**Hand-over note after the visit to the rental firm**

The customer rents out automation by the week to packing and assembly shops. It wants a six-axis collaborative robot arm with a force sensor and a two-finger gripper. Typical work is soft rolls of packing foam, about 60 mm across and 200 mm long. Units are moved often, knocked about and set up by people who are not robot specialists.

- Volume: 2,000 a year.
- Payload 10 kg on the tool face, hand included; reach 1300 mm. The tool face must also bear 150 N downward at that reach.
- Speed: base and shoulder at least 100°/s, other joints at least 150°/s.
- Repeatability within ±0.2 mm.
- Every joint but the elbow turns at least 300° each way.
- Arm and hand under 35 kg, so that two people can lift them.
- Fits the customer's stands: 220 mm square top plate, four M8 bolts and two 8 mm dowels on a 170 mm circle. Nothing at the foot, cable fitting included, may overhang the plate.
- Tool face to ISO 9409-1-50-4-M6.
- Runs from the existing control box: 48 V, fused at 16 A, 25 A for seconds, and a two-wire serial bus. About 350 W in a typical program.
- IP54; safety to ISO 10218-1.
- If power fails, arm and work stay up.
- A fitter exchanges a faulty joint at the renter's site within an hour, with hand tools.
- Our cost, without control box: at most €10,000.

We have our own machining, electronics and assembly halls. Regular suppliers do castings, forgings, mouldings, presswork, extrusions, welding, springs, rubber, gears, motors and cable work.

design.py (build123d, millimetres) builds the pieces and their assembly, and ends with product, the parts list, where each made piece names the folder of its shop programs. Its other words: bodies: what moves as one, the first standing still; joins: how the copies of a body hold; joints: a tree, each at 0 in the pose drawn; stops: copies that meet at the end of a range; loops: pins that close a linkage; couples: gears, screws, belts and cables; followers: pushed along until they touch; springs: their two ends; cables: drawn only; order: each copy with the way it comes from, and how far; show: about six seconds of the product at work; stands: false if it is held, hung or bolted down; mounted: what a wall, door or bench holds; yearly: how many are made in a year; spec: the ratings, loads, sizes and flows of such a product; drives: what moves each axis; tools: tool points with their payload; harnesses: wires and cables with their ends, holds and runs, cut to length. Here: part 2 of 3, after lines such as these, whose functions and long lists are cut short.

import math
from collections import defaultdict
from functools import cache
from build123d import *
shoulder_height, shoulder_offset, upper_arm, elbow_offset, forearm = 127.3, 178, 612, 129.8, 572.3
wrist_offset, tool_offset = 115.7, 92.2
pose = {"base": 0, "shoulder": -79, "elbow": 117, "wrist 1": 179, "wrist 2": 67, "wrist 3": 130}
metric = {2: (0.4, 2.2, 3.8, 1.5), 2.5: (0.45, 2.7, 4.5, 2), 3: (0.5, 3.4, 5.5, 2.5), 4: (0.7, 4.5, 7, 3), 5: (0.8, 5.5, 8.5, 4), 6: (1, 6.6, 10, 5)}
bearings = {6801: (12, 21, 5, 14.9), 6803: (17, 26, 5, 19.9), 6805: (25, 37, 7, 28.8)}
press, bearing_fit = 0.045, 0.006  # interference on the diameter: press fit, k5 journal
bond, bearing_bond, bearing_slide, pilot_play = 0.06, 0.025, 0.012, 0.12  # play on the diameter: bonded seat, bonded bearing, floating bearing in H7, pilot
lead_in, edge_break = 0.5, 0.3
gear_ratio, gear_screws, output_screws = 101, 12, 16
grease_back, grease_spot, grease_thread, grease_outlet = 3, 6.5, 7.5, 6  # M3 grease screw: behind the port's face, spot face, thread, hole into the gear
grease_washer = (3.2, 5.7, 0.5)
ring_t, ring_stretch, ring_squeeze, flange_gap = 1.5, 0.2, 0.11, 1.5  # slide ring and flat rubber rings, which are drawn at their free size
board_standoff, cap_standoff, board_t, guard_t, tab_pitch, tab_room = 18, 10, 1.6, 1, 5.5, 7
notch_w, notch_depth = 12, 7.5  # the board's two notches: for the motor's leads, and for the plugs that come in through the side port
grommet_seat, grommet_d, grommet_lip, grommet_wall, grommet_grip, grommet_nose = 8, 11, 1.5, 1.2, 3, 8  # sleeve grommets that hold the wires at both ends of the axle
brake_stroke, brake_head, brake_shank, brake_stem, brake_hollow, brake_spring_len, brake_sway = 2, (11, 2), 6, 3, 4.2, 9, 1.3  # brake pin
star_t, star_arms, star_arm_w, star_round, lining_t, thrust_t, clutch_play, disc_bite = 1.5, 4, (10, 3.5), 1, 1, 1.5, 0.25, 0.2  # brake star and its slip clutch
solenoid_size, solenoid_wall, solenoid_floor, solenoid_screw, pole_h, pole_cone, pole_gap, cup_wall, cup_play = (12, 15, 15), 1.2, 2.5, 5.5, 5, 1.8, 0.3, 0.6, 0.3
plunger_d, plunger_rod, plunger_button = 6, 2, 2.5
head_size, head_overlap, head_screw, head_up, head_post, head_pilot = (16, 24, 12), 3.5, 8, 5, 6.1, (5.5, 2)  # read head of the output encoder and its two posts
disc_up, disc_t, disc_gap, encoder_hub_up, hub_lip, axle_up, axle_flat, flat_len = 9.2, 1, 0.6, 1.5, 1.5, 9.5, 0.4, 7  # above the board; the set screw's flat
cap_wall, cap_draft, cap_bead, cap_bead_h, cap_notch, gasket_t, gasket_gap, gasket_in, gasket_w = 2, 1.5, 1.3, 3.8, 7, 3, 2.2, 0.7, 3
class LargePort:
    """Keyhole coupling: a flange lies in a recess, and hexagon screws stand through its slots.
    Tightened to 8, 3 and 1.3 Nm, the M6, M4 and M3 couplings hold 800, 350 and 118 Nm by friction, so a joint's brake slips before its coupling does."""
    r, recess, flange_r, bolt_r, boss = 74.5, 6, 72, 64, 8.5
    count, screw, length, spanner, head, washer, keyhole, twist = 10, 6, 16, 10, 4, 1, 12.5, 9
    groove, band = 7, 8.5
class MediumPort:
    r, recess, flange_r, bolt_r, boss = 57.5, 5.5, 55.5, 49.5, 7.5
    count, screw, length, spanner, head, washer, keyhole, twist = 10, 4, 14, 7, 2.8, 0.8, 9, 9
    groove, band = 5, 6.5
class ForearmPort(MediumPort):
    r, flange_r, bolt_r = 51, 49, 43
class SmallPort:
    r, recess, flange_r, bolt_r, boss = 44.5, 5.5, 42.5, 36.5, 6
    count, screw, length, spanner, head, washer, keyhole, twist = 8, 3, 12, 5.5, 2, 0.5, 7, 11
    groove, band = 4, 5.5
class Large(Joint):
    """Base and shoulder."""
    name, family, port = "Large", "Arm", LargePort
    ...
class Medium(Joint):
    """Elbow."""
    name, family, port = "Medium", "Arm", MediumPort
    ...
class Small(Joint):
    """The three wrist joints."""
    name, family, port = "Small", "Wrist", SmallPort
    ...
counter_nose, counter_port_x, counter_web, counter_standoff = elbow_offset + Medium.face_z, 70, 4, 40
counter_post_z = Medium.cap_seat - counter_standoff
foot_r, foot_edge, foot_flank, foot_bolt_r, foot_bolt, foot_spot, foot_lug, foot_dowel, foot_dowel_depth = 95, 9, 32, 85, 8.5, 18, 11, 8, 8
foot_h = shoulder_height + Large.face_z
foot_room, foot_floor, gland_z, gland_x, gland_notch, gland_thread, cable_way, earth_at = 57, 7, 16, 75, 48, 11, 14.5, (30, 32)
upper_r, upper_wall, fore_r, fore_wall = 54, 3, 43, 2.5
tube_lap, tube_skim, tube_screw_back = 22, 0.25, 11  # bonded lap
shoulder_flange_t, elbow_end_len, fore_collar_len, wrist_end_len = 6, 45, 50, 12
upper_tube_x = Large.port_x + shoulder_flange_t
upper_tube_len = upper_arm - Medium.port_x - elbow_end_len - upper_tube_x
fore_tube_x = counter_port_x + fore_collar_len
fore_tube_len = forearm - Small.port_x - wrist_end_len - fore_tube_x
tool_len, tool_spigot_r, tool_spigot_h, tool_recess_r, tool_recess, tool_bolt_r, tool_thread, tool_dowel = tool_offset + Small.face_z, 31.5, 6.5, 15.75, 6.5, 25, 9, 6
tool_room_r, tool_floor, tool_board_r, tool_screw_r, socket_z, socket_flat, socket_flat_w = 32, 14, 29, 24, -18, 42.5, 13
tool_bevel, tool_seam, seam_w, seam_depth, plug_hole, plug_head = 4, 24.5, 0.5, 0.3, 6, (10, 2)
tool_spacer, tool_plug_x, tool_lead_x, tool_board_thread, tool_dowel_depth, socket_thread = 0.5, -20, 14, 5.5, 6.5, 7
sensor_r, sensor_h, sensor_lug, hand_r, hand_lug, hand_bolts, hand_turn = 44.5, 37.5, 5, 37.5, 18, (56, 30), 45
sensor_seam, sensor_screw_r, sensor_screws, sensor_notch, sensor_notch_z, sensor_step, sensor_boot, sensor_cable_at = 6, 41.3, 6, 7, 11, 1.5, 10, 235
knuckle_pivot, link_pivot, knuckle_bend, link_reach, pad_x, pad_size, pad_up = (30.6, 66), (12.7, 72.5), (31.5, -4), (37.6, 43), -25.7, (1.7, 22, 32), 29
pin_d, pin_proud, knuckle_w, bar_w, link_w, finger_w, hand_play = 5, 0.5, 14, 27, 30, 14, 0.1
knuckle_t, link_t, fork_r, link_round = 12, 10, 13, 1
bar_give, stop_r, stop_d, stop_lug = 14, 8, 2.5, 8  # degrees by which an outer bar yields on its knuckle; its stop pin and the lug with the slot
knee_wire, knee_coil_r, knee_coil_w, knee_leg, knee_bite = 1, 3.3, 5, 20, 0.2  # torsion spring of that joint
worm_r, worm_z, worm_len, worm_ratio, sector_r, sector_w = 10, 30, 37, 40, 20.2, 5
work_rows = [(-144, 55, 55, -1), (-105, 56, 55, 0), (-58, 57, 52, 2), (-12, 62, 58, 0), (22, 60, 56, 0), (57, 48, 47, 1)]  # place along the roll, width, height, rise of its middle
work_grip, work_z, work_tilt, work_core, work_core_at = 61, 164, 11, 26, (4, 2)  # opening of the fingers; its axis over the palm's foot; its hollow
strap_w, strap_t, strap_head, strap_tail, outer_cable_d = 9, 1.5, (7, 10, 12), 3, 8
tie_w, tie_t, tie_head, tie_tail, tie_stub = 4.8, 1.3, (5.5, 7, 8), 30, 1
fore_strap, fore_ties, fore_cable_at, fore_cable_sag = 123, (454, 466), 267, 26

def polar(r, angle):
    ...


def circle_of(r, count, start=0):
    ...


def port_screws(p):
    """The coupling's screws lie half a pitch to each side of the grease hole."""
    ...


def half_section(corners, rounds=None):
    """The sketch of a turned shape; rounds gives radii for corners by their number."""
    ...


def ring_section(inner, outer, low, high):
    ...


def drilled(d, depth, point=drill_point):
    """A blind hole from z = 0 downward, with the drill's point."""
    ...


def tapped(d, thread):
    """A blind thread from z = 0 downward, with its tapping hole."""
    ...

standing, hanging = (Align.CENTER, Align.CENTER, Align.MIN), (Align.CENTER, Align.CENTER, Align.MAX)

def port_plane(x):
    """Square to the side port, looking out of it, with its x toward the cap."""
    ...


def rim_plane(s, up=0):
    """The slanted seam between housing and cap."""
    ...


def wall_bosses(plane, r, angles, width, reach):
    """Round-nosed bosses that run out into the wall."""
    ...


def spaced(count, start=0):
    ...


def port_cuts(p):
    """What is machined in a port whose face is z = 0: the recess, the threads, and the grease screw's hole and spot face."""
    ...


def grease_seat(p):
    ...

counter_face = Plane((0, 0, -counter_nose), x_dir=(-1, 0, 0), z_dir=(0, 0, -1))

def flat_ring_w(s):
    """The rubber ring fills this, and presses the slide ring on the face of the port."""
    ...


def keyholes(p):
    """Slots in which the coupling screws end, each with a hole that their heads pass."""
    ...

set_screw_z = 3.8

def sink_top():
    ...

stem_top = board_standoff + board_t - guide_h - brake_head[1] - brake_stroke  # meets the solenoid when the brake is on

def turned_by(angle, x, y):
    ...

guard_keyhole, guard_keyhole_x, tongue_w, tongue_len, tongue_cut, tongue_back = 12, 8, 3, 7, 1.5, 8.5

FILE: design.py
def make_guard_plate(s):
    """It keeps the wires off the encoder disc. Their grommet goes through the wide end of its keyhole and is pushed over into the middle."""
    with BuildPart() as guard:
        with BuildSketch():
            if s is Small:
                Circle(s.disc_r + 2.5)
                with Locations(*[Rot(0, 0, a) * Pos(s.post_r / 2, 0) for a in s.posts]):
                    SlotCenterToCenter(s.post_r, 7.5)
            else:
                side = 2 * polar(s.post_r, 45)[0] + 7.5
                RectangleRounded(side, side, 3.75)
                with Locations((s.disc_r + 2 + side / 2, 0)):
                    RectangleRounded(side, side - 17, 10, mode=Mode.SUBTRACT)
                with Locations(Rot(0, 0, s.head_at) * Pos(s.head_r + 22, 0)):
                    RectangleRounded(40, head_size[1] + 1, 2, mode=Mode.SUBTRACT)
                with Locations(polar(s.pin_r, s.brake_at)):
                    Circle(plunger_d / 2 + 1.5, mode=Mode.SUBTRACT)
                with Locations(turned_by(s.sink_at, s.phase_socket[0] - tab_pitch, s.phase_socket[1])):  # clear of the innermost motor terminal
                    Circle(tab_room, mode=Mode.SUBTRACT)
                with Locations(*[Rot(0, 0, a) * Pos(s.post_r - tongue_back, 0) for a in s.posts[1:3]]):
                    add(tie_tongue(), mode=Mode.SUBTRACT)
            Circle(grommet_seat / 2, mode=Mode.SUBTRACT)
            with Locations((-guard_keyhole_x, 0)):
                Circle(guard_keyhole / 2, mode=Mode.SUBTRACT)
            with Locations(*[polar(s.post_r, a) for a in s.posts]):
                Circle(metric[3][1] / 2, mode=Mode.SUBTRACT)
        extrude(amount=guard_t)
    return guard.part


def tie_tongue():
    """The U-shaped cut round a tongue for a cable tie."""
    with BuildSketch() as cut:
        with Locations((-tongue_len, 0)):
            SlotCenterToCenter(2 * tongue_len, tongue_w + 2 * tongue_cut)
            SlotCenterToCenter(2 * tongue_len, tongue_w, mode=Mode.SUBTRACT)
        split(bisect_by=Plane.YZ.offset(-tongue_len))
        fillet(cut.vertices().group_by(Axis.X)[0], guard_t / 2)
    return cut.sketch


tie_mount, tie_mount_at = (8, 18, 4), 15


def make_tie_mount():
    """Self-adhesive, with a bridge for a cable tie; the wires lie along y"""
    with BuildPart() as mount:
        Box(*tie_mount[:2], 1, align=standing)
        Box(4, 8, tie_mount[2], align=standing)
        with Locations((0, 0, 1)):
            Box(4, 5, tie_mount[2] - 2, align=standing, mode=Mode.SUBTRACT)
    return mount.part


# ---------------------------------------------------------------- foot, tubes and tool flange

def foot_section():
    p = LargePort
    return [(0, 0.5), (foot_bolt_r - 10, 0.5), (foot_bolt_r - 9, 0), (foot_r, 0, lead_in), (foot_r, foot_edge), (p.r, foot_flank), (p.r, foot_h, edge_break), (p.flange_r, foot_h, lead_in),
            (p.flange_r, foot_h - p.recess), (foot_room, foot_h - p.recess, lead_in), (foot_room, foot_floor), (0, foot_floor)]


gland_seat = Pos(gland_x, 0, gland_z) * Rot(0, 90, 0)


def make_foot():
    with BuildPart() as foot:
        revolve(half_section(foot_section()), Axis.Z)
        with Locations((0, 0, foot_h)):
            add(port_cuts(LargePort), mode=Mode.SUBTRACT)
        with Locations(*[(x, y, foot_lug) for x, y in circle_of(foot_bolt_r, 4, 45)]):
            Hole(foot_bolt / 2)
            Cylinder(foot_spot / 2, foot_h, align=standing, mode=Mode.SUBTRACT)
        with Locations(*[Pos(x, y, 0) * Rot(180, 0, 0) for x, y in circle_of(foot_bolt_r, 2, 90)]):
            add(drilled(foot_dowel, foot_dowel_depth + 1), mode=Mode.SUBTRACT)
        with Locations(gland_seat):  # M16 x 1.5 for the cable gland, in a notch that takes a 19 mm open spanner or socket
            Box(2 * foot_h, gland_notch, 30, align=standing, mode=Mode.SUBTRACT)
            Cylinder(8, gland_thread, align=hanging, mode=Mode.SUBTRACT)
            Cylinder(cable_way / 2, 25, align=hanging, mode=Mode.SUBTRACT)
        with Locations(earth_at):  # M4 for the earth lead
            Hole(2)
    return foot.part


def tube_section(r, wall, length):
    seat = r - wall + tube_skim
    return [(seat, 0, edge_break), (r, 0, 0.2), (r, length, 0.2), (seat, length, edge_break), (seat, length - tube_lap - 1), (r - wall, length - tube_lap - 1.5), (r - wall, tube_lap + 1.5), (seat, tube_lap + 1)]


def tube_screws(r, z):
    """Two countersunk screws lock each bonded lap."""
    return [Rot(0, 0, a) * Pos(r - 0.15, 0, z) * Rot(0, 90, 0) for a in (0, 180)]


def make_tube(r, wall, length):
    with BuildPart() as tube:
        revolve(half_section(tube_section(r, wall, length)), Axis.Z)
        with Locations(*tube_screws(r, tube_screw_back), *tube_screws(r, length - tube_screw_back)):
            Cylinder(metric[3][1] / 2, 2 * wall, align=hanging, mode=Mode.SUBTRACT)
            with Locations((0, 0, -2.36)):
                Cone(1, 4, 3, align=standing, mode=Mode.SUBTRACT)
    return tube.part


def lap_r(r, wall):
    return r - wall + tube_skim - bond


def tube_end_section(p, r, wall, length):
    """From the port's face at z = 0 toward the tube: keyhole flange, neck for the screw heads, band seat, flared collar, lap."""
    neck, lap, end = p.bolt_r - p.keyhole / 2 - 0.5, lap_r(r, wall), length + tube_lap
    collar = min(p.band + 12, length - 4)
    return [(neck - 4, -p.recess, lead_in), (p.flange_r - pilot_play / 2, -p.recess, lead_in), (p.flange_r - pilot_play / 2, 0), (neck, 0), (neck, p.groove), (p.r - ring_t, p.groove), (p.r - ring_t, p.band), (p.r, p.band),
            (p.r, collar), (r, length), (lap, length), (lap, end, lead_in), (lap - 4, end, lead_in), (lap - 4, p.groove + 5), (neck - 4, p.groove + 5)]


def make_tube_end(p, r, wall, length):
    with BuildPart() as end:
        revolve(half_section(tube_end_section(p, r, wall, length)), Axis.Z)
        extrude(keyholes(p), -p.recess, mode=Mode.SUBTRACT)
        with Locations(*tube_screws(r, length + tube_screw_back)):
            Cylinder(1.5, 10, align=hanging, mode=Mode.SUBTRACT)
        with Locations(Pos(p.flange_r, 0, -grease_back) * Rot(0, 90, 0)):  # the index screw here takes no grease
            add(tapped(3, grease_thread), mode=Mode.SUBTRACT)
    return end.part


def shoulder_flange_section():
    p, lap, end = LargePort, lap_r(upper_r, upper_wall), shoulder_flange_t + tube_lap
    return [(lap - 4, -p.recess, lead_in), (p.flange_r - pilot_play / 2, -p.recess, lead_in), (p.flange_r - pilot_play / 2, 0.3), (p.r - ring_t, 0.3), (p.r - ring_t, flange_gap),
            (p.r, flange_gap), (p.r, shoulder_flange_t, 1.5), (lap, shoulder_flange_t), (lap, end, lead_in), (lap - 4, end, lead_in)]


def make_shoulder_flange():
    with BuildPart() as flange:
        revolve(half_section(shoulder_flange_section()), Axis.Z)
        with Locations(*port_screws(LargePort)):
            Hole(metric[LargePort.screw][1] / 2)
        with Locations(*tube_screws(upper_r, shoulder_flange_t + tube_screw_back)):
            Cylinder(1.5, 10, align=hanging, mode=Mode.SUBTRACT)
        with Locations(Pos(LargePort.flange_r, 0, -grease_back) * Rot(0, 90, 0)):
            add(tapped(3, grease_thread), mode=Mode.SUBTRACT)
    return flange.part


def tool_flange_section():
    p, seat = SmallPort, SmallPort.recess - tool_len
    return [(0, -tool_floor), (tool_room_r, -tool_floor), (tool_room_r, seat, edge_break), (p.flange_r, seat), (p.flange_r, -tool_len, lead_in), (p.r, -tool_len, edge_break),
            (p.r, -tool_seam - seam_w), (p.r - seam_depth, -tool_seam - seam_w), (p.r - seam_depth, -tool_seam), (p.r, -tool_seam), (p.r, -tool_spigot_h, tool_bevel),
            (tool_spigot_r, -tool_spigot_h), (tool_spigot_r, 0, lead_in), (tool_recess_r, 0, lead_in), (tool_recess_r, -tool_recess), (0, -tool_recess)]


tool_holes = [(tool_bolt_r, 0), *circle_of(tool_bolt_r, 4, 45)]
tool_port = Pos(0, 0, -tool_len) * Rot(180, 0, 0)
socket_seat = Pos(socket_flat, 0, socket_z) * Rot(0, 90, 0)


def make_tool_flange():
    with BuildPart() as flange:
        revolve(half_section(tool_flange_section()), Axis.Z)
        Hole(plug_hole / 2)
        with Locations(tool_port):
            add(port_cuts(SmallPort), mode=Mode.SUBTRACT)
        with Locations(*circle_of(tool_bolt_r, 4, 45)):  # ISO 9409-1-50-4-M6
            add(tapped(6, tool_thread), mode=Mode.SUBTRACT)
        with Locations((tool_bolt_r, 0)):
            add(drilled(tool_dowel, tool_dowel_depth + 1), mode=Mode.SUBTRACT)
        with Locations(*tool_holes):
            Cone(tool_dowel / 2, tool_dowel / 2 + edge_break, edge_break, align=hanging, mode=Mode.SUBTRACT)
        with Locations(socket_seat):  # flat and M8 x 1 for the tool socket
            Box(socket_flat_w, 40, 5, align=standing, mode=Mode.SUBTRACT)
            Cylinder(4, socket_thread, align=hanging, mode=Mode.SUBTRACT)
            Cylinder(3.5, 12, align=hanging, mode=Mode.SUBTRACT)
        with Locations(*[Pos(x, y, -tool_floor) * Rot(180, 0, 0) for x, y in circle_of(tool_screw_r, 2, 90)]):
            add(tapped(3, tool_board_thread), mode=Mode.SUBTRACT)
    return flange.part


def make_blanking_plug():
    """It closes the hole in the middle of the centring recess."""
    stem, head, high = (plug_hole + 2 * press) / 2, plug_head[0] / 2, plug_head[1]
    with BuildPart() as plug:
        revolve(half_section([(0, -plug_hole), (stem, -plug_hole, lead_in), (stem, 0), (head, 0), (head, high, lead_in), (head / 2, high), (head / 2, high / 2), (0, high / 2)]), Axis.Z)
    return plug.part


def make_tool_board():
    with BuildPart() as board:
        Cylinder(tool_board_r, board_t, align=standing)
        with Locations(*circle_of(tool_screw_r, 2, 90)):
            Hole(3.2 / 2)
    return board.part


def make_tool_socket():
    """M8, eight pins, IEC 61076-2-104."""
    with BuildPart() as socket:
        revolve(half_section([(0, -10), (3.2, -10), (3.2, -5), (4, -5), (4, 0), (5, 0), (5, 1.5), (4, 1.5), (4, 10, edge_break), (3.1, 10), (3.1, 4), (0, 4)]), Axis.Z)
        with Locations((0, 0, 4), *[(x, y, 4) for x, y in circle_of(2, 7)]):
            Cylinder(0.3, 4.5, align=standing)
    return socket.part


# ---------------------------------------------------------------- force sensor and gripper (bought)

def hand_screws(turn=0):
    return [turned_by(turn, x * hand_bolts[0] / 2, y * hand_bolts[1] / 2) for x in (1, -1) for y in (1, -1)]


sensor_screw_spots = circle_of(sensor_screw_r, sensor_screws, 30)


def make_force_sensor():
    with BuildPart() as sensor:
        revolve(half_section([(0, -4), (tool_recess_r - 0.02, -4, lead_in), (tool_recess_r - 0.02, 0), (sensor_r, 0, 1), (sensor_r, 12), (hand_r, 20), (hand_r - 0.5, 20), (hand_r - 0.5, 28),
                              (hand_r, 28), (hand_r, sensor_h - sensor_step, lead_in), (hand_r - 2, sensor_h - sensor_step), (hand_r - 2, sensor_h),
                              (tool_recess_r, sensor_h, lead_in), (tool_recess_r, sensor_h - tool_recess), (0, sensor_h - tool_recess)]), Axis.Z)
        revolve(half_section(ring_section(sensor_r - seam_depth, sensor_r, sensor_seam, sensor_seam + seam_w)), Axis.Z, mode=Mode.SUBTRACT)
        with Locations(Rot(0, 0, sensor_cable_at) * Pos(sensor_r + sensor_boot, 0, sensor_seam) * Rot(0, 90, 0)):  # the cable's boot
            Cone(outer_cable_d / 2 + 1.5, outer_cable_d / 2 + 0.7, sensor_boot + 1, align=hanging)
        # Notches for the screws that hold its body on its mounting plate
        extrude(wall_bosses(Plane.XY.offset(sensor_notch_z), sensor_screw_r, spaced(sensor_screws, 30), sensor_notch, 5), sensor_h, mode=Mode.SUBTRACT)
        with Locations(*[(x, y, sensor_notch_z) for x, y in sensor_screw_spots]):
            Cylinder(1.5, 9, align=hanging, mode=Mode.SUBTRACT)
        with Locations(*[(x, y, sensor_h) for x, y in circle_of(tool_bolt_r, 4, 45)]):
            CounterBoreHole(metric[6][1] / 2, 5.5, sensor_h - sensor_lug)
        with Locations((tool_bolt_r, 0)):
            Cylinder(tool_dowel / 2 + 0.02, 7, align=standing, mode=Mode.SUBTRACT)
        with Locations(*[(x, y, sensor_h) for x, y in hand_screws(hand_turn)]):
            Cylinder(2.5, 9, align=hanging, mode=Mode.SUBTRACT)
    return sensor.part


def make_palm():
    with BuildPart() as palm:
        with BuildSketch(Plane.XZ) as front:
            Polygon((-23, 10), (23, 10), (23, 40), (39, 58), (39, 75), (20, 84), (-20, 84), (-39, 75), (-39, 58), (-23, 40), align=None)
            fillet(front.vertices().filter_by_position(Axis.Y, 20, 90), 8)
        extrude(amount=hand_r, both=True)
        with BuildPart(mode=Mode.INTERSECT):
            for z, wide, deep in ((0, 37.4, 37.4), (35, 39, 37), (62, 46, 30), (85, 46, 21)):
                with BuildSketch(Plane.XY.offset(z)):
                    RectangleRounded(2 * wide, 2 * deep, deep - 0.5 - z / 20)
            loft()
        revolve(half_section([(0, 0), (hand_r, 0, lead_in), (hand_r, 10.5), (hand_r - 0.6, 11), (hand_r, 11.5), (hand_r, hand_lug, 1), (0, hand_lug)]), Axis.Z)
        with Locations(*hand_screws()):
            Cylinder(metric[5][1] / 2, hand_lug, align=standing, mode=Mode.SUBTRACT)
        with Locations(*[(x, y, hand_lug) for x, y in hand_screws()]):
            Cylinder(4.8, 32, align=standing, mode=Mode.SUBTRACT)
        with Locations(*[(x * 1.2, y * 1.2, hand_lug) for x, y in hand_screws()]):
            Box(16, 15.6, 32, align=standing, mode=Mode.SUBTRACT)
        with Locations((0, 0, worm_z)):
            Cylinder(worm_r + hand_play, worm_len + hand_play, align=standing, mode=Mode.SUBTRACT)
        for side in (1, -1):
            with Locations((side * (knuckle_pivot[0] + 6), 0, knuckle_pivot[1] + 10)):
                Box(28, knuckle_w + 2 * hand_play, 38, mode=Mode.SUBTRACT)
            with Locations((side * (link_pivot[0] + 3), 0, link_pivot[1] + 9)):
                Box(19, link_w + 2 * hand_play, 30, mode=Mode.SUBTRACT)
            with Locations((side * (link_pivot[0] + 15), 0, link_pivot[1] + 17)):
                Box(19, link_w + 2 * hand_play, 30, mode=Mode.SUBTRACT)
            with Locations((side * (knuckle_pivot[0] - sector_r / 2 - 1), 0, knuckle_pivot[1])):
                Box(sector_r + 2, sector_w + 1, 32, mode=Mode.SUBTRACT)
            for (x, z), width in ((knuckle_pivot, knuckle_w), (link_pivot, link_w)):
                with Locations(Pos(side * x, 0, z) * Rot(90, 0, 0)):
                    Cylinder((pin_d + hand_play) / 2, width + 11, mode=Mode.SUBTRACT)
    return palm.part


def bar(start, end, width):
    with BuildSketch(Plane.XZ) as outline:
        SlotCenterPoint(((start[0] + end[0]) / 2, (start[1] + end[1]) / 2), end, width)
    return outline.sketch


def across(x=0, z=0):
    """The place of a pin through a finger's pieces."""
    return Pos(x, 0, z) * Rot(90, 0, 0)


bar_reach = (link_reach[0] - knuckle_bend[0], link_reach[1] - knuckle_bend[1])
bar_angle, knuckle_angle = (math.degrees(math.atan2(z, x)) for x, z in (bar_reach, knuckle_bend))
knee_legs = [(bar_angle, -1), (knuckle_angle + 180, 1)]  # the way of each leg of the spring from its pin, and the side of the pin on which it lies


def leg_groove(angle, side):
    """The groove on whose floor a leg of the spring bears"""
    with BuildPart() as groove:
        with Locations(Rot(0, -angle, 0) * Pos(0, 0, side * (knee_coil_r - knee_wire / 2 + knee_bite + link_t / 2))):
            Box(knee_leg + 1, knee_coil_w + 1, link_t, align=(Align.MIN, Align.CENTER, Align.CENTER))
    return groove.part


def stop_slot():
    with BuildSketch() as slot:
        SlotArc(CenterArc(knuckle_bend, stop_r, bar_angle - bar_give, bar_give, mode=Mode.PRIVATE), stop_d + hand_play / 2)
    return Plane.XZ * slot.sketch


def make_knuckle():
    """The crank that the worm drives. The outer bar's stop pin runs in the curved slot at its tip."""
    with BuildPart() as knuckle:
        extrude(bar((0, 0), knuckle_bend, knuckle_t), knuckle_w / 2, both=True)
        with BuildSketch(Plane.XZ):
            with Locations(Pos(knuckle_bend) * Rot(0, 0, bar_angle - bar_give / 2) * Pos(stop_r / 2, 0)):
                SlotCenterToCenter(stop_r, stop_lug)
        extrude(amount=knuckle_w / 2, both=True)
        extrude(stop_slot(), knuckle_w / 2, both=True, mode=Mode.SUBTRACT)
        with Locations(across(*knuckle_bend)):
            Hole((pin_d + hand_play) / 2)
            Cylinder(fork_r, knee_coil_w + 1, mode=Mode.SUBTRACT)
        with Locations((knuckle_bend[0], 0, knuckle_bend[1])):
            add(leg_groove(*knee_legs[1]), mode=Mode.SUBTRACT)
        Cylinder(pin_d / 2, knuckle_w + 10, rotation=(90, 0, 0))
        with BuildSketch(Plane.XZ):  # worm wheel sector
            Circle(sector_r)
            Polygon((0, 0), polar(2 * sector_r, 132), polar(2 * sector_r, 183), align=None, mode=Mode.INTERSECT)
        extrude(amount=sector_w / 2, both=True)
    return knuckle.part


def forked_bar(reach, width, forks):
    """A bar with rounded edges, forked and bored for a pin at the given ends."""
    with BuildPart() as forked:
        extrude(bar((0, 0), reach, link_t), width / 2, both=True)
        fillet(forked.faces().filter_by(Axis.Y).edges(), link_round)
        with Locations(*[across(*end) for end in forks]):
            Cylinder(fork_r, finger_w + 2 * hand_play, mode=Mode.SUBTRACT)
            Cylinder(pin_d / 2, width, mode=Mode.SUBTRACT)
    return forked.part


def make_outer_bar():
    with BuildPart() as outer:
        add(forked_bar(bar_reach, bar_w, [(0, 0), bar_reach]))
        add(leg_groove(*knee_legs[0]), mode=Mode.SUBTRACT)
        with Locations(across(*polar(stop_r, bar_angle))):
            Cylinder(stop_d / 2, knuckle_w + 2)
    return outer.part


def make_finger_link():
    with BuildPart() as link:
        add(forked_bar(link_reach, link_w, [link_reach]))
        with Locations(across()):
            Cylinder(pin_d / 2, link_w + 10)
            Cylinder(18, sector_w + 1, mode=Mode.SUBTRACT)
    return link.part


def make_finger_spring():
    """Four coils, wound 40 degrees further than it sits: 80 N mm on the stop, 110 when the finger wraps. The coils are drawn as a ring, and the legs a little into their grooves"""
    with BuildPart() as spring:
        with BuildSketch():
            with Locations((knee_coil_r, 0)):
                SlotOverall(knee_coil_w + 0.2, knee_wire + 0.1, rotation=90)
        revolve(axis=Axis.Y)
        with Locations(*[Rot(0, -angle, 0) * Pos(0, side * (knee_coil_w - knee_wire) / 2, side * knee_coil_r) * Rot(0, 90, 0) for angle, side in knee_legs]):
            Cylinder(knee_wire / 2, knee_leg, align=standing)
    return spring.part


def make_finger_pin(width):
    with BuildPart() as pin:
        Cylinder(pin_d / 2, width + 2 * pin_proud)
        chamfer(pin.edges().filter_by(GeomType.CIRCLE), edge_break)
    return pin.part


def make_gripper_worm():
    """The motor's rotor and the worm on its shaft"""
    with BuildPart() as worm:
        revolve(half_section([(0, 0), (worm_r, 0), (worm_r, 18), (4, 18), (4, 24), (worm_r, 24), (worm_r, worm_len), (0, worm_len)]), Axis.Z)
    return worm.part


finger_eye = (link_pivot[0] - knuckle_pivot[0], link_pivot[1] - knuckle_pivot[1])


def make_finger():
    face, low, high = pad_x + pad_size[0], pad_up - pad_size[2] / 2, pad_up + pad_size[2] / 2
    with BuildPart() as finger:
        extrude(bar((0, 0), finger_eye, link_t), finger_w / 2, both=True)
        with BuildSketch(Plane.XZ):
            Polygon((face + 1.5, 7), (-4, 4), (face + 9, low + 1), (face, low + 1), align=None)
        extrude(amount=finger_w / 2, both=True)
        with BuildSketch(Plane.XZ):
            Polygon((face, low), (face + 9, low), (face + 4.5, high), (face, high), align=None)
        extrude(amount=pad_size[1] / 2, both=True)
        with Locations(across(), across(*finger_eye)):
            Hole((pin_d + hand_play) / 2)
    return finger.part


def make_finger_pad():
    with BuildPart() as pad:
        with BuildSketch(Plane.YZ.offset(pad_x)):
            with Locations((0, pad_up)):
                RectangleRounded(*pad_size[1:], link_round)
        extrude(amount=pad_size[0])
    return pad.part


def make_workpiece():
    """A soft roll, dented behind the fingers and drawn in at its mouth."""
    with BuildPart() as roll:
        for place, wide, high, rise in work_rows:
            with BuildSketch(Plane.XY.offset(place)):
                with Locations((0, rise)):
                    Ellipse(wide / 2, high / 2)
        loft()
        with Locations(work_core_at):
            Hole(work_core / 2)
    return roll.part


def strap_eye(r):
    return r + strap_t + outer_cable_d / 2


def make_strap(r):
    """A strap round a tube, with a saddle for the sensor's cable and, opposite, its locking head and cut tail."""
    with BuildPart() as strap:
        with BuildSketch():
            Circle(r + strap_t)
            with Locations((strap_eye(r) - 2, 0)):
                SlotCenterToCenter(4, outer_cable_d + 2 * strap_t)
            Circle(r, mode=Mode.SUBTRACT)
            with Locations((strap_eye(r), 0)):
                Circle(outer_cable_d / 2, mode=Mode.SUBTRACT)
        extrude(amount=strap_w / 2, both=True)
        with Locations((-r - strap_t / 3, 0)):
            Box(*strap_head, align=(Align.MAX, Align.CENTER, Align.CENTER))
            chamfer(strap.faces().sort_by(Axis.X)[0].edges(), 1)
            Box(strap_head[0] + strap_tail, strap_t, strap_w, align=(Align.MAX, Align.CENTER, Align.CENTER))
    return strap.part


tie_eye = fore_r + outer_cable_d / 2


def tie_loop(grow):
    """The outline of a band drawn tight round the forearm and the cable on it."""
    big, small, angle = fore_r + grow, outer_cable_d / 2 + grow, math.degrees(math.acos((fore_r - outer_cable_d / 2) / tie_eye))
    (x, y), (u, v) = polar(big, angle), polar(small, angle)
    with BuildSketch() as loop:
        with BuildLine():
            ThreePointArc((x, y), (-big, 0), (x, -y))
            Line((x, -y), (tie_eye + u, -v))
            ThreePointArc((tie_eye + u, -v), (tie_eye + small, 0), (tie_eye + u, v))
            Line((tie_eye + u, v), (x, y))
        make_face()
    return loop.sketch


def make_tie(tail):
    """A cable tie with its head over the cable; its tail stands out of the head."""
    with BuildPart() as tie:
        extrude(tie_loop(tie_t), tie_w / 2, both=True)
        extrude(tie_loop(0), tie_w / 2, both=True, mode=Mode.SUBTRACT)
        with Locations((fore_r + outer_cable_d + tie_t / 3, 0)):
            Box(*tie_head, align=(Align.MIN, Align.CENTER, Align.CENTER))
            chamfer(tie.faces().sort_by(Axis.X)[-1].edges(), 1)
            Box(tie_head[0] + tail, tie_t, tie_w, align=(Align.MIN, Align.CENTER, Align.CENTER))
    return tie.part


# ---------------------------------------------------------------- standard parts

def make_cap_screw(d, length):
    """ISO 4762."""
    head, key = metric[d][2:]
    with BuildPart() as screw:
        revolve(half_section([(0, -length), (d / 2, -length, min(0.12 * d, 0.6)), (d / 2, 0), (head / 2, 0), (head / 2, d, d / 10), (0, d)]), Axis.Z)
        with BuildSketch(Plane.XY.offset(d)):
            RegularPolygon(key / 2, 6, major_radius=False)
        extrude(amount=-0.55 * d, mode=Mode.SUBTRACT)
    return screw.part


def make_torx_screw(length):
    """ISO 14579, M3, with a T10 socket."""
    head = metric[3][2] / 2
    with BuildPart() as screw:
        revolve(half_section([(0, -length), (1.5, -length, 0.36), (1.5, 0), (head, 0), (head, 3, edge_break), (0, 3)]), Axis.Z)
        with BuildSketch(Plane.XY.offset(3)) as socket:
            Circle(1.4)
            with PolarLocations(1.6, 6):
                Circle(0.6, mode=Mode.SUBTRACT)
            fillet(socket.vertices(), 0.2)
        extrude(amount=-1.3, mode=Mode.SUBTRACT)
    return screw.part


def make_countersunk_screw(length):
    """ISO 10642, M3."""
    with BuildPart() as screw:
        revolve(half_section([(0, -length), (1.5, -length, 0.3), (1.5, -1.86), (3.36, 0), (0, 0)]), Axis.Z)
        with BuildSketch():
            RegularPolygon(1, 6, major_radius=False)
        extrude(amount=-1.3, mode=Mode.SUBTRACT)
    return screw.part


def make_set_screw(length):
    """ISO 4026, M3."""
    with BuildPart() as screw:
        revolve(half_section([(0, -length), (1.5, -length, 0.4), (1.5, 0), (0, 0)]), Axis.Z)
        with BuildSketch():
            RegularPolygon(0.75, 6, major_radius=False)
        extrude(amount=-2, mode=Mode.SUBTRACT)
    return screw.part


def make_coupling_screw(p):
    """Hexagon screw with a captive washer, ISO 10644."""
    with BuildPart() as screw:
        revolve(half_section([(0, p.washer - p.length), (p.screw / 2, p.washer - p.length, 0.4), (p.screw / 2, 0), (p.keyhole / 2 - 0.3, 0), (p.keyhole / 2 - 0.3, p.washer), (0, p.washer)]), Axis.Z)
        with BuildSketch(Plane.XY.offset(p.washer)):
            RegularPolygon(p.spanner / 2, 6, major_radius=False)
        extrude(amount=p.head)
    return screw.part


def make_standoff(length, stud):
    """M3, male and female, 5.5 across the flats."""
    with BuildPart() as standoff:
        with BuildSketch():
            RegularPolygon(2.75, 6, major_radius=False, rotation=30)
        extrude(amount=length)
        Cylinder(1.5, stud, align=hanging)
        with Locations((0, 0, length)):
            Cylinder(1.5, 7.5, align=hanging, mode=Mode.SUBTRACT)
    return standoff.part


def make_bearing_inner(number):
    bore, _, width, ring = bearings[number]
    with BuildPart() as inner:
        revolve(half_section([(bore / 2, 0, 0.3), (ring / 2, 0), (ring / 2, width), (bore / 2, width, 0.3)]), Axis.Z)
    return inner.part


def make_bearing_outer(number):
    """The outer ring, drawn as one with its balls and seals"""
    _, outside, width, ring = bearings[number]
    with BuildPart() as outer:
        revolve(half_section([(ring / 2 + 0.05, 0), (outside / 2, 0, 0.3), (outside / 2, width, 0.3), (ring / 2 + 0.05, width)]), Axis.Z)
    return outer.part


base_cable_d = 10


def make_gland():
    """M16 x 1.5."""
    with BuildPart() as gland:
        revolve(half_section([(0, -8), (8, -8), (8, 0), (7.6, 0), (7.6, 5.5), (10.6, 5.5), (10.6, 19), (7.6, 25), (0, 25)]), Axis.Z)
        with BuildSketch():
            RegularPolygon(9.5, 6, major_radius=False)
        extrude(amount=3.5)
        Hole(base_cable_d / 2)
        with Locations((0, 0, 17)):
            Cylinder(base_cable_d / 2 + 1.5, 25, align=hanging, mode=Mode.SUBTRACT)
    return gland.part


def make_washer(bore, outside, thickness):
    with BuildPart() as washer:
        revolve(half_section(ring_section(bore / 2, outside / 2, 0, thickness)), Axis.Z)
    return washer.part


def make_dowel(d, length):
    """ISO 2338."""
    with BuildPart() as dowel:
        revolve(half_section([(0, 0), (d / 2, 0, d / 10), (d / 2, length, d / 10), (0, length)]), Axis.Z)
    return dowel.part


# ---------------------------------------------------------------- where each copy stands, what it moves with, and how it goes in

places, bodies = defaultdict(list), defaultdict(list, foot=[])
joins, joints, couples, followers, drives, stops, springs, loops, order = [], [], [], [], [], [], [], [], []


def put(piece, body, *spots):
    """Enters copies of a piece, and gives their names."""
    names = [f"{piece}-{len(places[piece]) + k + 1}" for k in range(len(spots))]
    places[piece] += spots
    bodies[body] += names
    return names if len(names) > 1 else names[0]


def at(frame, x=0, y=0, z=0):
    return [round(v, 3) for v in (frame * Pos(x, y, z)).position]


def way(frame, x=0, y=0, z=1):
    return [round(v, 6) for v in (frame * Pos(x, y, z)).position - frame.position]


def step(copies, frame=None, side=1, travel=30):
    entry = {"put": copies if isinstance(copies, list) else [copies]}
    return entry | {"from": way(frame, z=side), "travel": travel} if frame else entry

def twisted_on(group, port, p, side):
    """A keyhole coupling is pushed together and twisted home; side is 1 for the flange's half and -1 for the port's."""
    return step("@" + group, port, side, 40) | {"turn": {"at": at(port), "axis": way(port), "angle": -side * p.twist}}


def up(z):
    return Pos(0, 0, z)


def spin(angle):
    return Rot(0, 0, angle)


flip = Rot(180, 0, 0)


def screw(d, length):
    """All screws but those of the caps go in with threadlocker, which also seals the tapped holes that go through."""
    return f"Screw M{d}x{length}"


def port_of(frame, x):
    return frame * port_plane(x).location


def next_wrist(frame, angle):
    return frame * up(-wrist_offset) * spin(angle) * Rot(0, -90, 0)


foot_at = spin(90 - pose["base"])
base_at = up(shoulder_height)
shoulder_at = port_of(base_at, shoulder_offset) * spin(pose["shoulder"] + 90)
elbow_at = shoulder_at * Pos(upper_arm, 0, 0) * spin(180)
counter_at = elbow_at * up(-elbow_offset) * Rot(0, 180, 0) * spin(-pose["elbow"])
wrist_1_at = counter_at * Pos(forearm, 0, 0) * spin(180)
wrist_2_at = next_wrist(wrist_1_at, 270 - pose["wrist 1"])
wrist_3_at = next_wrist(wrist_2_at, 180 - pose["wrist 2"])
tool_at = wrist_3_at * up(-tool_offset) * flip * spin(-pose["wrist 3"])

foot_port, base_port, shoulder_port, elbow_port = foot_at * up(foot_h), port_of(base_at, Large.port_x), port_of(shoulder_at, Large.port_x), port_of(elbow_at, Medium.port_x)
counter_inlet, counter_port = counter_at * counter_face.location, port_of(counter_at, counter_port_x)
wrist_1_port, wrist_2_port, wrist_3_port = (port_of(frame, Small.port_x) for frame in (wrist_1_at, wrist_2_at, wrist_3_at))


def bearing(number, frame, z, inner_body, outer_body, shaft, bonded_in=None):
    inner, outer = put(f"Bearing {number} inner ring", inner_body, frame * up(z)), put(f"Bearing {number} outer ring", outer_body, frame * up(z))
    joins.append([inner, shaft, "press"])
    if bonded_in:
        joins.append([outer, bonded_in, "glue"])
    return [inner, outer]


def close_cap(s, frame, body):
    gasket = put(f"{s.name} cap gasket", body, frame * rim_plane(s).location)
    cap = put(f"{s.name} cap", body, frame)
    screws = put("Torx screw", body, *[frame * Pos(*polar(s.post_r, a), s.cap_seat + cap_wall) for a in s.posts])
    return [step(gasket, frame, travel=70), step(cap, frame, travel=70), step(screws, frame)]


class Module:
    """One joint, built aside. Its housing belongs to the body "case"; its output flange lies in the given port, on the body "out"."""

    def __init__(m, name, s, frame, case, port, out):
        m.name, m.s, m.frame, m.case = name, s, frame, case
        size, motor, brake, release, output = s.name, f"{name} rotor", f"{name} brake pin", f"{name} plunger", port * up(-s.face_z)
        on_posts = lambda z: [frame * spin(a) * Pos(s.post_r, 0, z) for a in s.posts]
        pin_at, head_at = frame * spin(s.brake_at) * Pos(s.pin_r, 0, 0), frame * spin(s.head_at) * Pos(s.head_post_x, 0, s.board_top + head_up)

        m.housing = put(f"{size} housing", case, frame)
        seal = put(f"{s.family} lip seal", case, frame * up(s.seat_z))
        m.stator = put(f"{size} stator", case, frame * up(s.stack_z))
        plate = put(f"{size} motor plate", case, frame * up(s.plate_z))
        lower_standoffs = put(f"Standoff {board_standoff}", case, *on_posts(s.plate_top))
        shaft = put(f"{size} motor shaft", motor, frame * up(s.shaft_z))
        rotor = put(f"{size} rotor", motor, frame * up(s.stack_z))

        wave = put(f"{size} wave generator", motor, frame * up(s.spline_z + 1))
        flexspline = put(f"{size} flexspline", case, frame * up(s.brim_z))
        gear = [flexspline, wave, put(f"{size} roller bearing outer ring", case, frame * up(s.ring_z)),
                put(f"{size} roller bearing inner ring", out, output * up(s.ring_z)), put(f"{size} circular spline", out, output * up(s.spline_z))]
        gear_bolts = put(screw(s.screw, s.gear_screw_len), case, *[frame * Pos(x, y, s.ring_z) * flip for x, y in circle_of(s.gear_bolt_r, gear_screws, s.screw_start)])
        flange = put(f"{size} output flange", out, output * up(s.front_z))
        axle = put(f"{size} hollow axle", out, output * up(s.front_z))
        m.axle_grommet = put(f"{size} axle grommet", out, output * up(s.front_z) * flip)
        flange_bolts = put(screw(s.screw, s.output_screw_len), out, *[output * Pos(x, y, s.front_z + s.output_sink) * flip for x, y in circle_of(s.spline_bolt_r, output_screws, 180 / output_screws)])
        flat_ring = put(f"{size} flat ring", case, frame * up(-s.nose - flat_ring_w(s)))
        slide_ring = put(f"{size} slide ring", case, frame * up(s.face_z))

        buffer, pin_bush, spring = (put(f"Brake {piece}", case, pin_at * up(s.spring_z)) for piece in ("buffer", "bush", "spring"))
        pin = put("Brake pin", brake, pin_at * up(s.pin_z))
        hub = put(f"{s.family} brake hub", motor, frame * up(s.hub_z))
        linings = put(f"{s.family} brake lining", motor, frame * up(s.star_z + star_t), frame * up(s.star_z - lining_t))
        star = put(f"{s.family} brake star", f"{name} brake star", frame * up(s.star_z) * spin(s.brake_at + 180 / star_arms))
        clutch = [linings[0], star, linings[1], put(f"{s.family} thrust plate", motor, frame * up(s.thrust_z))]
        clutch += [put(f"{s.family} disc spring", motor, frame * up(s.clip_z + s.shim_t + k * s.disc_spring[2])) for k in reversed(range(s.disc_springs))]
        clutch += [put("Brake shim", motor, frame * up(s.clip_z))] if s.shim_t else []
        circlip = put(f"{s.family} circlip", motor, frame * up(s.clip_z))
        magnet = put(f"{s.family} encoder magnet ring", motor, frame * up(s.magnet_z))
        front = bearing(s.bearing, frame, s.shaft_z, motor, out, shaft)
        rear = bearing(s.bearing, frame, s.hub_z - s.bearing_w, motor, case, shaft, plate)
        steady = bearing(s.axle_bearing, frame, s.axle_bearing_z, out, motor, axle, hub)

        pad = put(f"{size} thermal pad", case, frame * up(s.plate_z + sink_top()))
        m.board = put(f"{size} drive board", case, frame * up(s.board_z))
        m.solenoid = put("Brake solenoid", case, pin_at * up(s.board_top))
        plunger = put("Solenoid plunger", release, pin_at * up(s.pin_z + stem_top))
        solenoid_screws = put(screw(2, 4), case, *[pin_at * Pos(0, y, s.board_z) * flip for y in (solenoid_screw, -solenoid_screw)])
        upper_standoffs = put(f"Standoff {s.guard_standoff}", case, *on_posts(s.board_top))
        encoder_hub = put(f"{s.family} encoder hub", out, output * up(s.board_top + encoder_hub_up))
        set_screw_at = output * Pos(s.axle_d / 2 - axle_flat + 5, 0, s.board_top + encoder_hub_up + set_screw_z) * Rot(0, 90, 0)
        set_screw = put("Set screw", out, set_screw_at)
        rear_bush = put(f"{s.family} wire bush", out, output * up(s.board_top + axle_up + hub_lip) * flip)
        disc = put(f"{s.family} encoder disc", out, output * up(s.board_top + disc_up))
        m.head = put(f"{s.family} encoder read head", case, head_at)
        head_screws = put(screw(2.5, 16), case, *[head_at * Pos(0, y, head_size[2] - head_pilot[1]) for y in (head_screw, -head_screw)])
        guard = put(f"{size} guard plate", case, frame * up(s.guard_z))
        m.guard_grommet = put(f"{size} guard grommet", case, frame * up(s.guard_z + guard_t))
        cap_standoffs = put(f"Standoff {cap_standoff}", case, *on_posts(s.guard_z + guard_t))

        joins.extend([[seal, m.housing, "press"], [m.stator, m.housing, "glue"], [rotor, shaft, "glue"], [wave, shaft, "press"], [axle, flange, "glue"], [hub, shaft, "press"],
                      [magnet, hub, "glue"], [disc, encoder_hub, "glue"], [pad, plate, "glue"], [m.axle_grommet, axle, "glue"], [rear_bush, encoder_hub, "glue"], [circlip, hub, "snap"],
                      [buffer, plate, "glue"], [pin_bush, buffer, "glue"]])
        joins.extend([[ring, m.housing, "press"] for ring in (flat_ring, slide_ring)])  # only stretched on, and pushed back by hand to reach the coupling screws
        rearward, forward = (lambda copies: step(copies, frame, 1, 2 * s.r + 30)), (lambda copies: step(copies, frame, -1, 2 * s.r + 30))
        # No pressing goes through the balls: the brake hub goes on while the shaft's bare front end stands on an anvil; wave generator and front bearing while the hub is backed;
        # the output flange then slips over that bearing, which stays free to slide in it. The axle's bearing is pressed on by its inner ring while that flange lies on the anvil; its outer ring slips into the hub and is bonded.
        m.group = {"group": name, "steps": [
            step(m.housing), forward(seal), rearward(m.stator),
            {"group": f"{name} shaft", "steps": [step(shaft), forward(rotor), rearward(rear)]}, rearward(f"@{name} shaft"), rearward(plate), rearward(lower_standoffs),
            {"group": f"{name} clutch", "steps": [step(hub), *map(forward, clutch), forward(circlip)]}, rearward(f"@{name} clutch"),
            forward(gear), forward(gear_bolts), forward(front), forward(flat_ring), forward(slide_ring),
            {"group": f"{name} output", "steps": [step(flange), rearward(axle), forward(m.axle_grommet)]}, forward(f"@{name} output"), forward(flange_bolts),
            rearward(steady), rearward(magnet), rearward(buffer), rearward(pin_bush), rearward(spring), rearward(pin), rearward(pad),
            {"group": f"{name} board", "steps": [step(m.board), rearward([m.solenoid, plunger]), forward(solenoid_screws)]},
            rearward(f"@{name} board"),
            {"group": f"{name} encoder", "steps": [step(encoder_hub), step(set_screw, set_screw_at), rearward(disc), rearward(rear_bush)]}, rearward(f"@{name} encoder"),
            {"put": [m.head], "path": [way(head_at, 6, 0, 0), way(frame, z=60)]}, rearward(head_screws), rearward(upper_standoffs), rearward(guard), rearward(cap_standoffs),
            {"put": [m.guard_grommet], "path": [way(frame, -guard_keyhole_x, 0, 0), way(frame, z=30)]}]}

        # The base and shoulder housings turn on their own output flanges
        housing_turns = s is Large
        reach = 165 if name == "elbow" else 360  # the elbow too can turn 360 each way, but from about 165 the wrist meets the shoulder
        m.axis = {"name": name, "type": "hinge", "on": out if housing_turns else case, "moves": case if housing_turns else out, "at": at(frame, z=s.ring_z + s.ring_len / 2),
                  "axis": way(frame, z=-1 if s is Small else 1), "range": [-reach - pose[name], reach - pose[name]]}
        joints.append({"name": motor, "type": "hinge", "on": case, "moves": motor, "at": at(frame, z=s.hub_z - s.bearing_w / 2), "axis": way(frame, z=1 if s is Medium else -1)})
        joints.append({"name": f"{name} slip clutch", "type": "hinge", "on": motor, "moves": f"{name} brake star", "at": at(frame, z=s.star_z + star_t / 2), "axis": way(frame), "holds_by": [linings[1], star]})
        joints.append({"name": brake, "type": "slide", "on": case, "moves": brake, "at": at(pin_at, z=s.plate_top), "axis": way(frame), "range": [0, brake_stroke], "holds_by": "load"})
        joints.append({"name": release, "type": "slide", "on": case, "moves": release, "at": at(pin_at, z=s.board_top + solenoid_size[2] / 2), "axis": way(frame), "range": [0, brake_stroke]})
        followers.append({"joint": release, "between": [plunger, pin], "toward": -1})
        couples.append({"follows": motor, "drive": name, "ratio": gear_ratio, "between": [wave, flexspline if housing_turns else gear[-1]], "unit": True})
        drives.append({"joint": name, "by": [m.stator, rotor], "rated": s.rated, "peak": s.peak, "speed": s.speed, "brake": True})
        stops.extend([{"joint": brake, "at": 0, "between": [pin, plate]}, {"joint": brake, "at": brake_stroke, "between": [pin, m.solenoid]}])
        springs.append({"copy": spring, "from": [case, at(pin_at, z=s.spring_z)], "to": [brake, at(pin_at, z=s.spring_z + brake_spring_len)]})


def coupling_screws(port, p, body):
    """At this step they are only started; an open-ended torque wrench tightens them through the slit once the coupling is twisted home"""
    return step(put(f"Coupling screw M{p.screw}", body, *[port * spin(a) * Pos(p.bolt_r, 0, 0) * spin(30) for a in spaced(p.count, 180 / p.count)]), port)


def grease_screw(port, p, body):
    seat = port * grease_seat(p)
    return step(put("Sealing washer", body, seat), seat), step(put("Torx screw", body, seat * up(grease_washer[2])), seat)


def link_tube(name, body, frame, r, length, first, second):
    """A tube with its two ends bonded in and screwed."""
    tube = put(name, body, frame)
    joins.extend([[first, tube, "glue"], [second, tube, "glue"]])
    spots = [frame * spot for z in (tube_screw_back, length - tube_screw_back) for spot in tube_screws(r, z)]
    return [step(tube), step(first, frame, -1), step(second, frame), *[step(put("Tube screw", body, spot), spot) for spot in spots]]


class TieMount:
    """Stuck into the lap of a tube's end, within a hand's reach of its mouth, beside the screw that is toward the cap."""

    def __init__(t, end, body, port, r, wall, length):
        t.frame = port * spin(tie_mount_at) * Pos(math.sqrt((lap_r(r, wall) - 4) ** 2 - (tie_mount[0] / 2) ** 2), 0, length + tube_lap / 2) * Rot(0, -90, 90)
        t.copy = put("Tie mount", body, t.frame)
        t.step = {"put": [t.copy], "path": [way(t.frame, z=15), way(port, z=-length - 2 * tube_lap)]}
        joins.append([t.copy, end, "glue"])


foot = put("Foot", "foot", foot_at)
base = Module("base", Large, base_at, "shoulder", foot_port, "foot")
shoulder = Module("shoulder", Large, shoulder_at, "upper arm", base_port, "shoulder")
elbow = Module("elbow", Medium, elbow_at, "upper arm", counter_inlet, "forearm")
wrist_1 = Module("wrist 1", Small, wrist_1_at, "forearm", wrist_2_port, "first wrist link")
wrist_2 = Module("wrist 2", Small, wrist_2_at, "first wrist link", wrist_3_port, "second wrist link")
wrist_3 = Module("wrist 3", Small, wrist_3_at, "second wrist link", tool_at * tool_port, "tool")
modules = [base, shoulder, elbow, wrist_1, wrist_2, wrist_3]
joints[:0] = [m.axis for m in modules]

# Foot, base and shoulder
gland = put("Cable gland", "foot", foot_at * gland_seat)
earth_screw = put(screw(4, 6), "foot", foot_at * Pos(*earth_at, foot_floor + 0.8))  # it carries the earth into the foot through its bare thread
order += [step(foot), step(gland, foot_at * gland_seat), step(earth_screw, foot_at, travel=50), coupling_screws(foot_port, LargePort, "foot"),
          base.group, twisted_on("base", foot_port, LargePort, 1), *grease_screw(foot_port, LargePort, "foot"), coupling_screws(base_port, LargePort, "shoulder"),
          shoulder.group, twisted_on("shoulder", base_port, LargePort, 1), *grease_screw(base_port, LargePort, "shoulder")]

# Upper arm and elbow
upper_steps = link_tube("Upper tube", "upper arm", port_of(shoulder_at, upper_tube_x), upper_r, upper_tube_len,
                        put("Shoulder flange", "upper arm", shoulder_port), put("Upper tube end", "upper arm", elbow_port))
upper_mounts = [TieMount("Shoulder flange-1", "upper arm", shoulder_port, upper_r, upper_wall, shoulder_flange_t), TieMount("Upper tube end-1", "upper arm", elbow_port, upper_r, upper_wall, elbow_end_len)]
upper_band, flange_seal = put("Upper tube band", "upper arm", elbow_port), put("Shoulder flange seal", "upper arm", shoulder_port)
elbow.group["steps"].append(coupling_screws(elbow_port, MediumPort, "upper arm"))
order += [{"group": "upper tube", "steps": upper_steps + [step(upper_band, elbow_port, -1), step(flange_seal, shoulder_port, -1)] + [t.step for t in upper_mounts]}, step("@upper tube", shoulder_port),
          step(put(screw(6, 20), "upper arm", *[shoulder_port * Pos(x, y, shoulder_flange_t) for x, y in port_screws(LargePort)]), shoulder_port),
          *grease_screw(shoulder_port, LargePort, "upper arm"),
          elbow.group, twisted_on("elbow", elbow_port, MediumPort, -1), *grease_screw(elbow_port, MediumPort, "upper arm")]

# Elbow counterpart and forearm
counterpart = put("Elbow counterpart", "forearm", counter_at)
counter_standoffs = put(f"Standoff {counter_standoff}", "forearm", *[counter_at * spin(a) * Pos(Medium.post_r, 0, counter_post_z) for a in Medium.posts])
fore_steps = link_tube("Forearm tube", "forearm", port_of(counter_at, fore_tube_x), fore_r, fore_tube_len,
                       put("Forearm collar", "forearm", counter_port), put("Forearm end", "forearm", wrist_1_port))
fore_mounts = [TieMount("Forearm collar-1", "forearm", counter_port, fore_r, fore_wall, fore_collar_len), TieMount("Forearm end-1", "forearm", wrist_1_port, fore_r, fore_wall, wrist_end_len)]
collar_band, wrist_band = put("Forearm collar band", "forearm", counter_port), put("Forearm end band", "forearm", wrist_1_port)
# Seal and bands are only stretched on; the bands lie rolled back on their collars while the screws under them are tightened
joins += [[flange_seal, "Shoulder flange-1", "press"], [upper_band, "Upper tube end-1", "press"], [collar_band, "Forearm collar-1", "press"], [wrist_band, "Forearm end-1", "press"]]
order += [{"group": "counterpart", "steps": [step(counterpart), step(counter_standoffs, counter_at, travel=60), coupling_screws(counter_inlet, MediumPort, "forearm"),
                                             coupling_screws(counter_port, ForearmPort, "forearm")]},
          twisted_on("counterpart", counter_inlet, MediumPort, -1), *grease_screw(counter_inlet, MediumPort, "forearm"),
          {"group": "forearm tube", "steps": fore_steps + [step(collar_band, counter_port, -1), step(wrist_band, wrist_1_port, -1)] + [t.step for t in fore_mounts]},
          twisted_on("forearm tube", counter_port, ForearmPort, 1), *grease_screw(counter_port, ForearmPort, "forearm")]

# Wrist
for module, port in ((wrist_1, wrist_1_port), (wrist_2, wrist_2_port), (wrist_3, wrist_3_port)):
    module.group["steps"].append(coupling_screws(port, SmallPort, module.case))
    order += [module.group, twisted_on(module.name, port, SmallPort, -1), *grease_screw(port, SmallPort, module.case)]

# Tool flange
tool_board_at = tool_at * up(-tool_floor - tool_spacer) * flip
tool_flange, tool_board, tool_socket = put("Tool flange", "tool", tool_at), put("Tool board", "tool", tool_board_at), put("Tool socket", "tool", tool_at * socket_seat)
order += [{"group": "tool flange", "steps": [step(tool_flange), step(tool_socket, tool_at * socket_seat),
                                             step(put("Board spacer", "tool", *[tool_board_at * Pos(x, y, -tool_spacer) for x, y in circle_of(tool_screw_r, 2, 90)]), tool_board_at), step(tool_board, tool_board_at),
                                             step(put(screw(3, 6), "tool", *[tool_board_at * Pos(x, y, board_t) for x, y in circle_of(tool_screw_r, 2, 90)]), tool_board_at),
                                             coupling_screws(tool_at * tool_port, SmallPort, "tool")]},
          twisted_on("tool flange", tool_at * tool_port, SmallPort, -1), *grease_screw(tool_at * tool_port, SmallPort, "tool")]

# Caps
for module in modules:
    order += close_cap(module.s, module.frame, module.case)
order += close_cap(Medium, counter_at, "forearm")

# Force sensor and gripper. A spring holds each outer bar on its knuckle's stop, and the pads close parallel.
# Where the work meets an inner link first, the bar yields and the finger wraps round the work.
hand_at = tool_at * up(sensor_h) * spin(hand_turn)
dowel, sensor, palm = put("Dowel", "tool", tool_at * Pos(tool_bolt_r, 0, -6)), put("Force sensor", "tool", tool_at), put("Gripper palm", "tool", hand_at)
blanking_plug = put("Blanking plug", "tool", tool_at * up(-tool_recess))
joins += [[dowel, tool_flange, "press"], [blanking_plug, tool_flange, "press"]]
link_len, link_open = math.hypot(*link_reach), math.degrees(math.atan2(*link_reach))
closed_by = lambda opening: link_open - math.degrees(math.asin((opening / 2 - pad_x - knuckle_pivot[0]) / link_len))
worm = put("Gripper worm", "gripper worm", hand_at * up(worm_z))
grip, hand, knuckles = closed_by(work_grip), [palm, worm], []
for side, turn in (("left", 0), ("right", 180)):
    half = hand_at * spin(turn)
    knuckle_at, link_at = (half * Pos(x, 0, z) * Rot(0, -grip, 0) for x, z in (knuckle_pivot, link_pivot))
    finger_at = knuckle_at * Pos(link_reach[0], 0, link_reach[1]) * Rot(0, grip, 0)
    knee_at, outer = knuckle_at * Pos(knuckle_bend[0], 0, knuckle_bend[1]), f"{side} outer bar"
    knuckles.append(put("Gripper knuckle", f"{side} knuckle", knuckle_at))
    outer_bar, knee_spring = put("Gripper outer bar", outer, knee_at), put("Gripper spring", f"{side} knuckle", knee_at)
    hand += [knuckles[-1], outer_bar, knee_spring, *put("Gripper bar pin", outer, knee_at * across(), knee_at * across(*bar_reach)),
             put("Gripper link", f"{side} link", link_at), put("Gripper link pin", f"{side} link", link_at * across(*link_reach)),
             put("Gripper finger", f"{side} finger", finger_at), put("Gripper pad", f"{side} finger", finger_at)]
    closing = {"type": "hinge", "axis": way(half, 0, -1, 0)}
    travel = [round(-grip, 2), round(closed_by(0.2) - grip, 2)]
    joints += [closing | {"name": "gripper" if side == "left" else "right knuckle", "on": "tool", "moves": f"{side} knuckle", "at": at(knuckle_at), "range": travel},
               closing | {"name": f"{side} link", "on": "tool", "moves": f"{side} link", "at": at(link_at)},
               closing | {"name": outer, "on": f"{side} knuckle", "moves": outer, "at": at(knee_at), "range": [-bar_give, 0]},
               closing | {"name": f"{side} finger", "on": outer, "moves": f"{side} finger", "at": at(finger_at)}]
    stops += [{"joint": outer, "at": end, "between": [outer_bar, knuckles[-1]]} for end in (0, -bar_give)]
    on_bar, on_knuckle = (at(knee_at * Rot(0, -angle, 0), knee_leg, lie * (knee_coil_w - knee_wire) / 2, lie * knee_coil_r) for angle, lie in knee_legs)
    springs.append({"copy": knee_spring, "from": [f"{side} knuckle", on_knuckle], "to": [outer, on_bar]})
    loops.append({"between": [f"{side} finger", f"{side} link"], "at": at(finger_at, finger_eye[0], 0, finger_eye[1]), "axis": closing["axis"]})
joints.append({"name": "gripper worm", "type": "hinge", "on": "tool", "moves": "gripper worm", "at": at(hand_at, z=worm_z), "axis": way(hand_at)})
couples += [{"follows": "gripper worm", "drive": "gripper", "ratio": worm_ratio, "between": [worm, knuckles[0]], "unit": True},
            {"follows": "right knuckle", "drive": "gripper worm", "ratio": 1 / worm_ratio, "between": [knuckles[1], worm], "unit": True}]
drives.append({"joint": "gripper", "by": [palm, worm], "rated": 13, "peak": 26, "speed": 80, "brake": True})  # no brake of its own: the worm locks itself
work_at = hand_at * up(work_z) * spin(180) * Rot(90 - work_tilt, 0, 0)
workpiece = put("White tube", "tool", work_at)  # only the fingers hold it, and it drops when they open
order += [step([dowel, blanking_plug], tool_at), step(sensor, tool_at), step(put(screw(3, 8), "tool", *[tool_at * Pos(x, y, sensor_notch_z) for x, y in sensor_screw_spots]), tool_at),
          step(put(screw(6, 12), "tool", *[tool_at * Pos(x, y, sensor_lug) for x, y in circle_of(tool_bolt_r, 4, 45)]), tool_at, travel=60),
          step(hand, tool_at), *[{"put": [put(screw(5, 25), "tool", hand_at * Pos(x, y, hand_lug))], "path": [way(hand_at, z=25.5), way(hand_at, x, y, 0)]} for x, y in hand_screws()],
          step(workpiece, tool_at, travel=60)]

# A strap at the elbow's end of the forearm and two ties at the wrist's hold the sensor's cable
fore_line, upper_line = port_of(counter_at, 0) * spin(fore_cable_at), port_of(shoulder_at, 0)
straps = [put(piece, "forearm", fore_line * up(z)) for piece, z in zip(("Forearm strap", "Cable tie", "Trimmed cable tie"), (fore_strap, *fore_ties))]
joins += [[strap, "Forearm tube-1", "tie"] for strap in straps]  # each closes on itself, and is drawn as an endless band
order.append({"put": straps, "in_place": "tied"})


# ---------------------------------------------------------------- wiring
# Rails   48 V, 16 A (25 A for seconds): from the control box, which fuses it at 16 A; base cable, then from board to board on J1 and J2.
#           At rated torque and full speed, which lasts seconds, base or shoulder draws 16 A, the elbow 12 A and a wrist 2.7 A; the controller keeps the sum under 25 A.
#           As far as the elbow each pole is one AWG16 silicone wire (21 A), or two of 0.75 mm2 PTFE (17 A) in an axle.
#           Each thinner wire has its own slow fuse before J2: 10 A on the elbow for AWG18 (11.7 A in PTFE); 5 A on each wrist for 0.25 mm2 (5.5 A) and AWG24 (5 A), both PTFE.
#         12 V, 0.5 A: gate drivers and brake; 5 V, 0.2 A: encoders, and 3.3 V, 0.1 A for the processors. Each drive board steps down to 12 and to 5 V behind a 1 A fuse.
#         24 V, 0.6 A: made on the tool board behind a 1 A fuse, for the tool socket and the gripper.
# Stop    the control box's button slows the arm and cuts the 48 V. Its energy absorber stays on the arm's side of the contactor; each board has a suppressor diode as well.
#           Each board's second processor checks the first, and cuts the 12 V of gate drivers and brake on a stop, a fault or a silent bus.
# Motors  each on its board's three-phase bridge, J5.
# Brakes  each on J6, between a switch of each processor: 48 V for 40 ms, then 12 V. The motor first turns the star off the pin. Without current the spring sets the pin.
# Sensors absolute output encoders on J7 give the joint's angle at power-up; the count of whole turns is kept in flash.
#           Three Hall switches under the board give the rotor's to 30 electrical degrees, whatever the gear's wind-up: 87% of the peak torque, 394 Nm at the shoulder.
#           Their offset is stored at the joint's test; from their first edge on, the motor encoder's chip counts. The force sensor has its own 24 V cable, outside the arm.
# Bus     RS-485 on a twisted pair, from board to board on J3 and J4, ended on the tool board.
# Twist   each joint has its own wire set. It is threaded on the bench with the joint at mid-travel, and gripped by a grommet at each end of the axle.
#           At the end of the travel that stretch takes 1990 degrees a metre in base and shoulder (their wire bears 2110), 1170 in the elbow (2020) and 3180 in the wrists (3270 and 3440).
#           The set's front plugs are finished ones: they go in through the next joint's port and the notch in its board, and come out the same way.

harnesses = []
arm_wire, fore_wire, bus_wire = "AWG16 silicone", "AWG18 silicone", "AWG26 PTFE flex"
base_wire, elbow_wire, wrist_wire, tool_wire = (f"{size} PTFE flex" for size in ("0.75 mm2", "AWG18", "0.25 mm2", "AWG24"))


def spot(m, r, angle, z):
    return at(m.frame, *polar(r, angle), z)


def board_end(m, ref):
    """Power and motor leads of the large and medium joints go on spade terminals, told apart by their colours; all others have keyed plugs.
    A row of spade tabs is drawn as one block"""
    return {"board": m.board, "ref": ref} | ({"by": "spade 4.8", "out": way(m.frame)} if m.s is not Small and ref in ("J1", "J2", "J5") else {})


def leads(m, name, unit, r, angle, z, upward, pitch, ref, size, run, wires):
    """The leads that a motor, solenoid or read head comes with, to their socket on the joint's board"""
    frame = m.frame * spin(angle)
    harnesses.append({"name": f"{m.name} {name}", "after": m.head,
                      "ends": {"unit": {"on": unit, "by": "lead", "at": at(frame, r, 0, z), "out": way(frame) if upward else way(frame, 1, 0, 0), "row": way(frame, 0, 1, 0), "pitch": pitch},
                               "plug": board_end(m, ref) | {"fitted_in_place": upward}},
                      "runs": [["unit", *run, "plug"]],
                      "wires": [[net, f"unit.{k}", f"plug.{k}", f"{size} {colour}", amps] for k, (net, colour, amps) in enumerate(wires, 1)]})


for m in modules:
    s = m.s
    gauge, pitch, motor_len = {Large: (16, 3.2, 88), Medium: (18, 2.6, 82), Small: (20, 2.2, 80)}[s]
    notch_r = s.board_r - notch_depth / 2
    leads(m, "motor", m.stator, s.stator_r - 4, s.leads_at, s.stack_z + s.stack + s.end_turns, True, pitch, "J5", f"AWG{gauge} silicone",
          [motor_len, spot(m, notch_r, s.leads_at, s.board_z), spot(m, notch_r - 1, s.leads_at, s.board_top + 16), spot(m, notch_r - 5, s.leads_at + 14, s.board_top + 26)],
          [("PH_U", "blue", s.motor_amps), ("PH_V", "green", s.motor_amps), ("PH_W", "yellow", s.motor_amps)])
    leads(m, "brake", m.solenoid, s.pin_r + solenoid_size[0] / 2, s.brake_at, s.board_top + 13, False, 1.25, "J6", "AWG28", [12], [("COIL", "red", 0.17), ("BRAKE", "black", 0.17)])
    leads(m, "encoder", m.head, s.head_r + head_size[0], s.head_at, s.board_top + 13, False, 1, "J7", "AWG30", [13],
          [("GND", "black", 0.03), ("ENC_CS", "green", 0.01), ("ENC_CLK", "white", 0.01), ("+5V", "red", 0.03), ("ENC_DATA", "yellow", 0.01)])


def fork(key, hold, power, bus, power_run, bus_run, twins=(1, 2)):
    """One end of a wire set: from a hold, a twisted pair to the power plug and another to the bus plug. twins: the pins of a second power pair."""
    return {"ends": {f"{key} power": power, f"{key} bus": bus}, "holds": {key: hold} if hold else {},
            "runs": [{"via": [key, *run, f"{key} {what}"], "cover": "twisted"} for what, run in (("power", power_run), ("bus", bus_run))],
            "pins": [f"{key} {what}.{pin}" for what, pins in (("power", (1, 2)), ("bus", (1, 2)), ("power", twins)) for pin in pins]}


def at_board(m, key, hold, refs, words, power_run, bus_run):
    ends = [board_end(m, ref) | words | {"keyed": "by the wires' colours and lengths; the two bus sockets have the same nets"} for ref in refs]
    return fork(key, hold, *ends, power_run, bus_run, (3, 4))
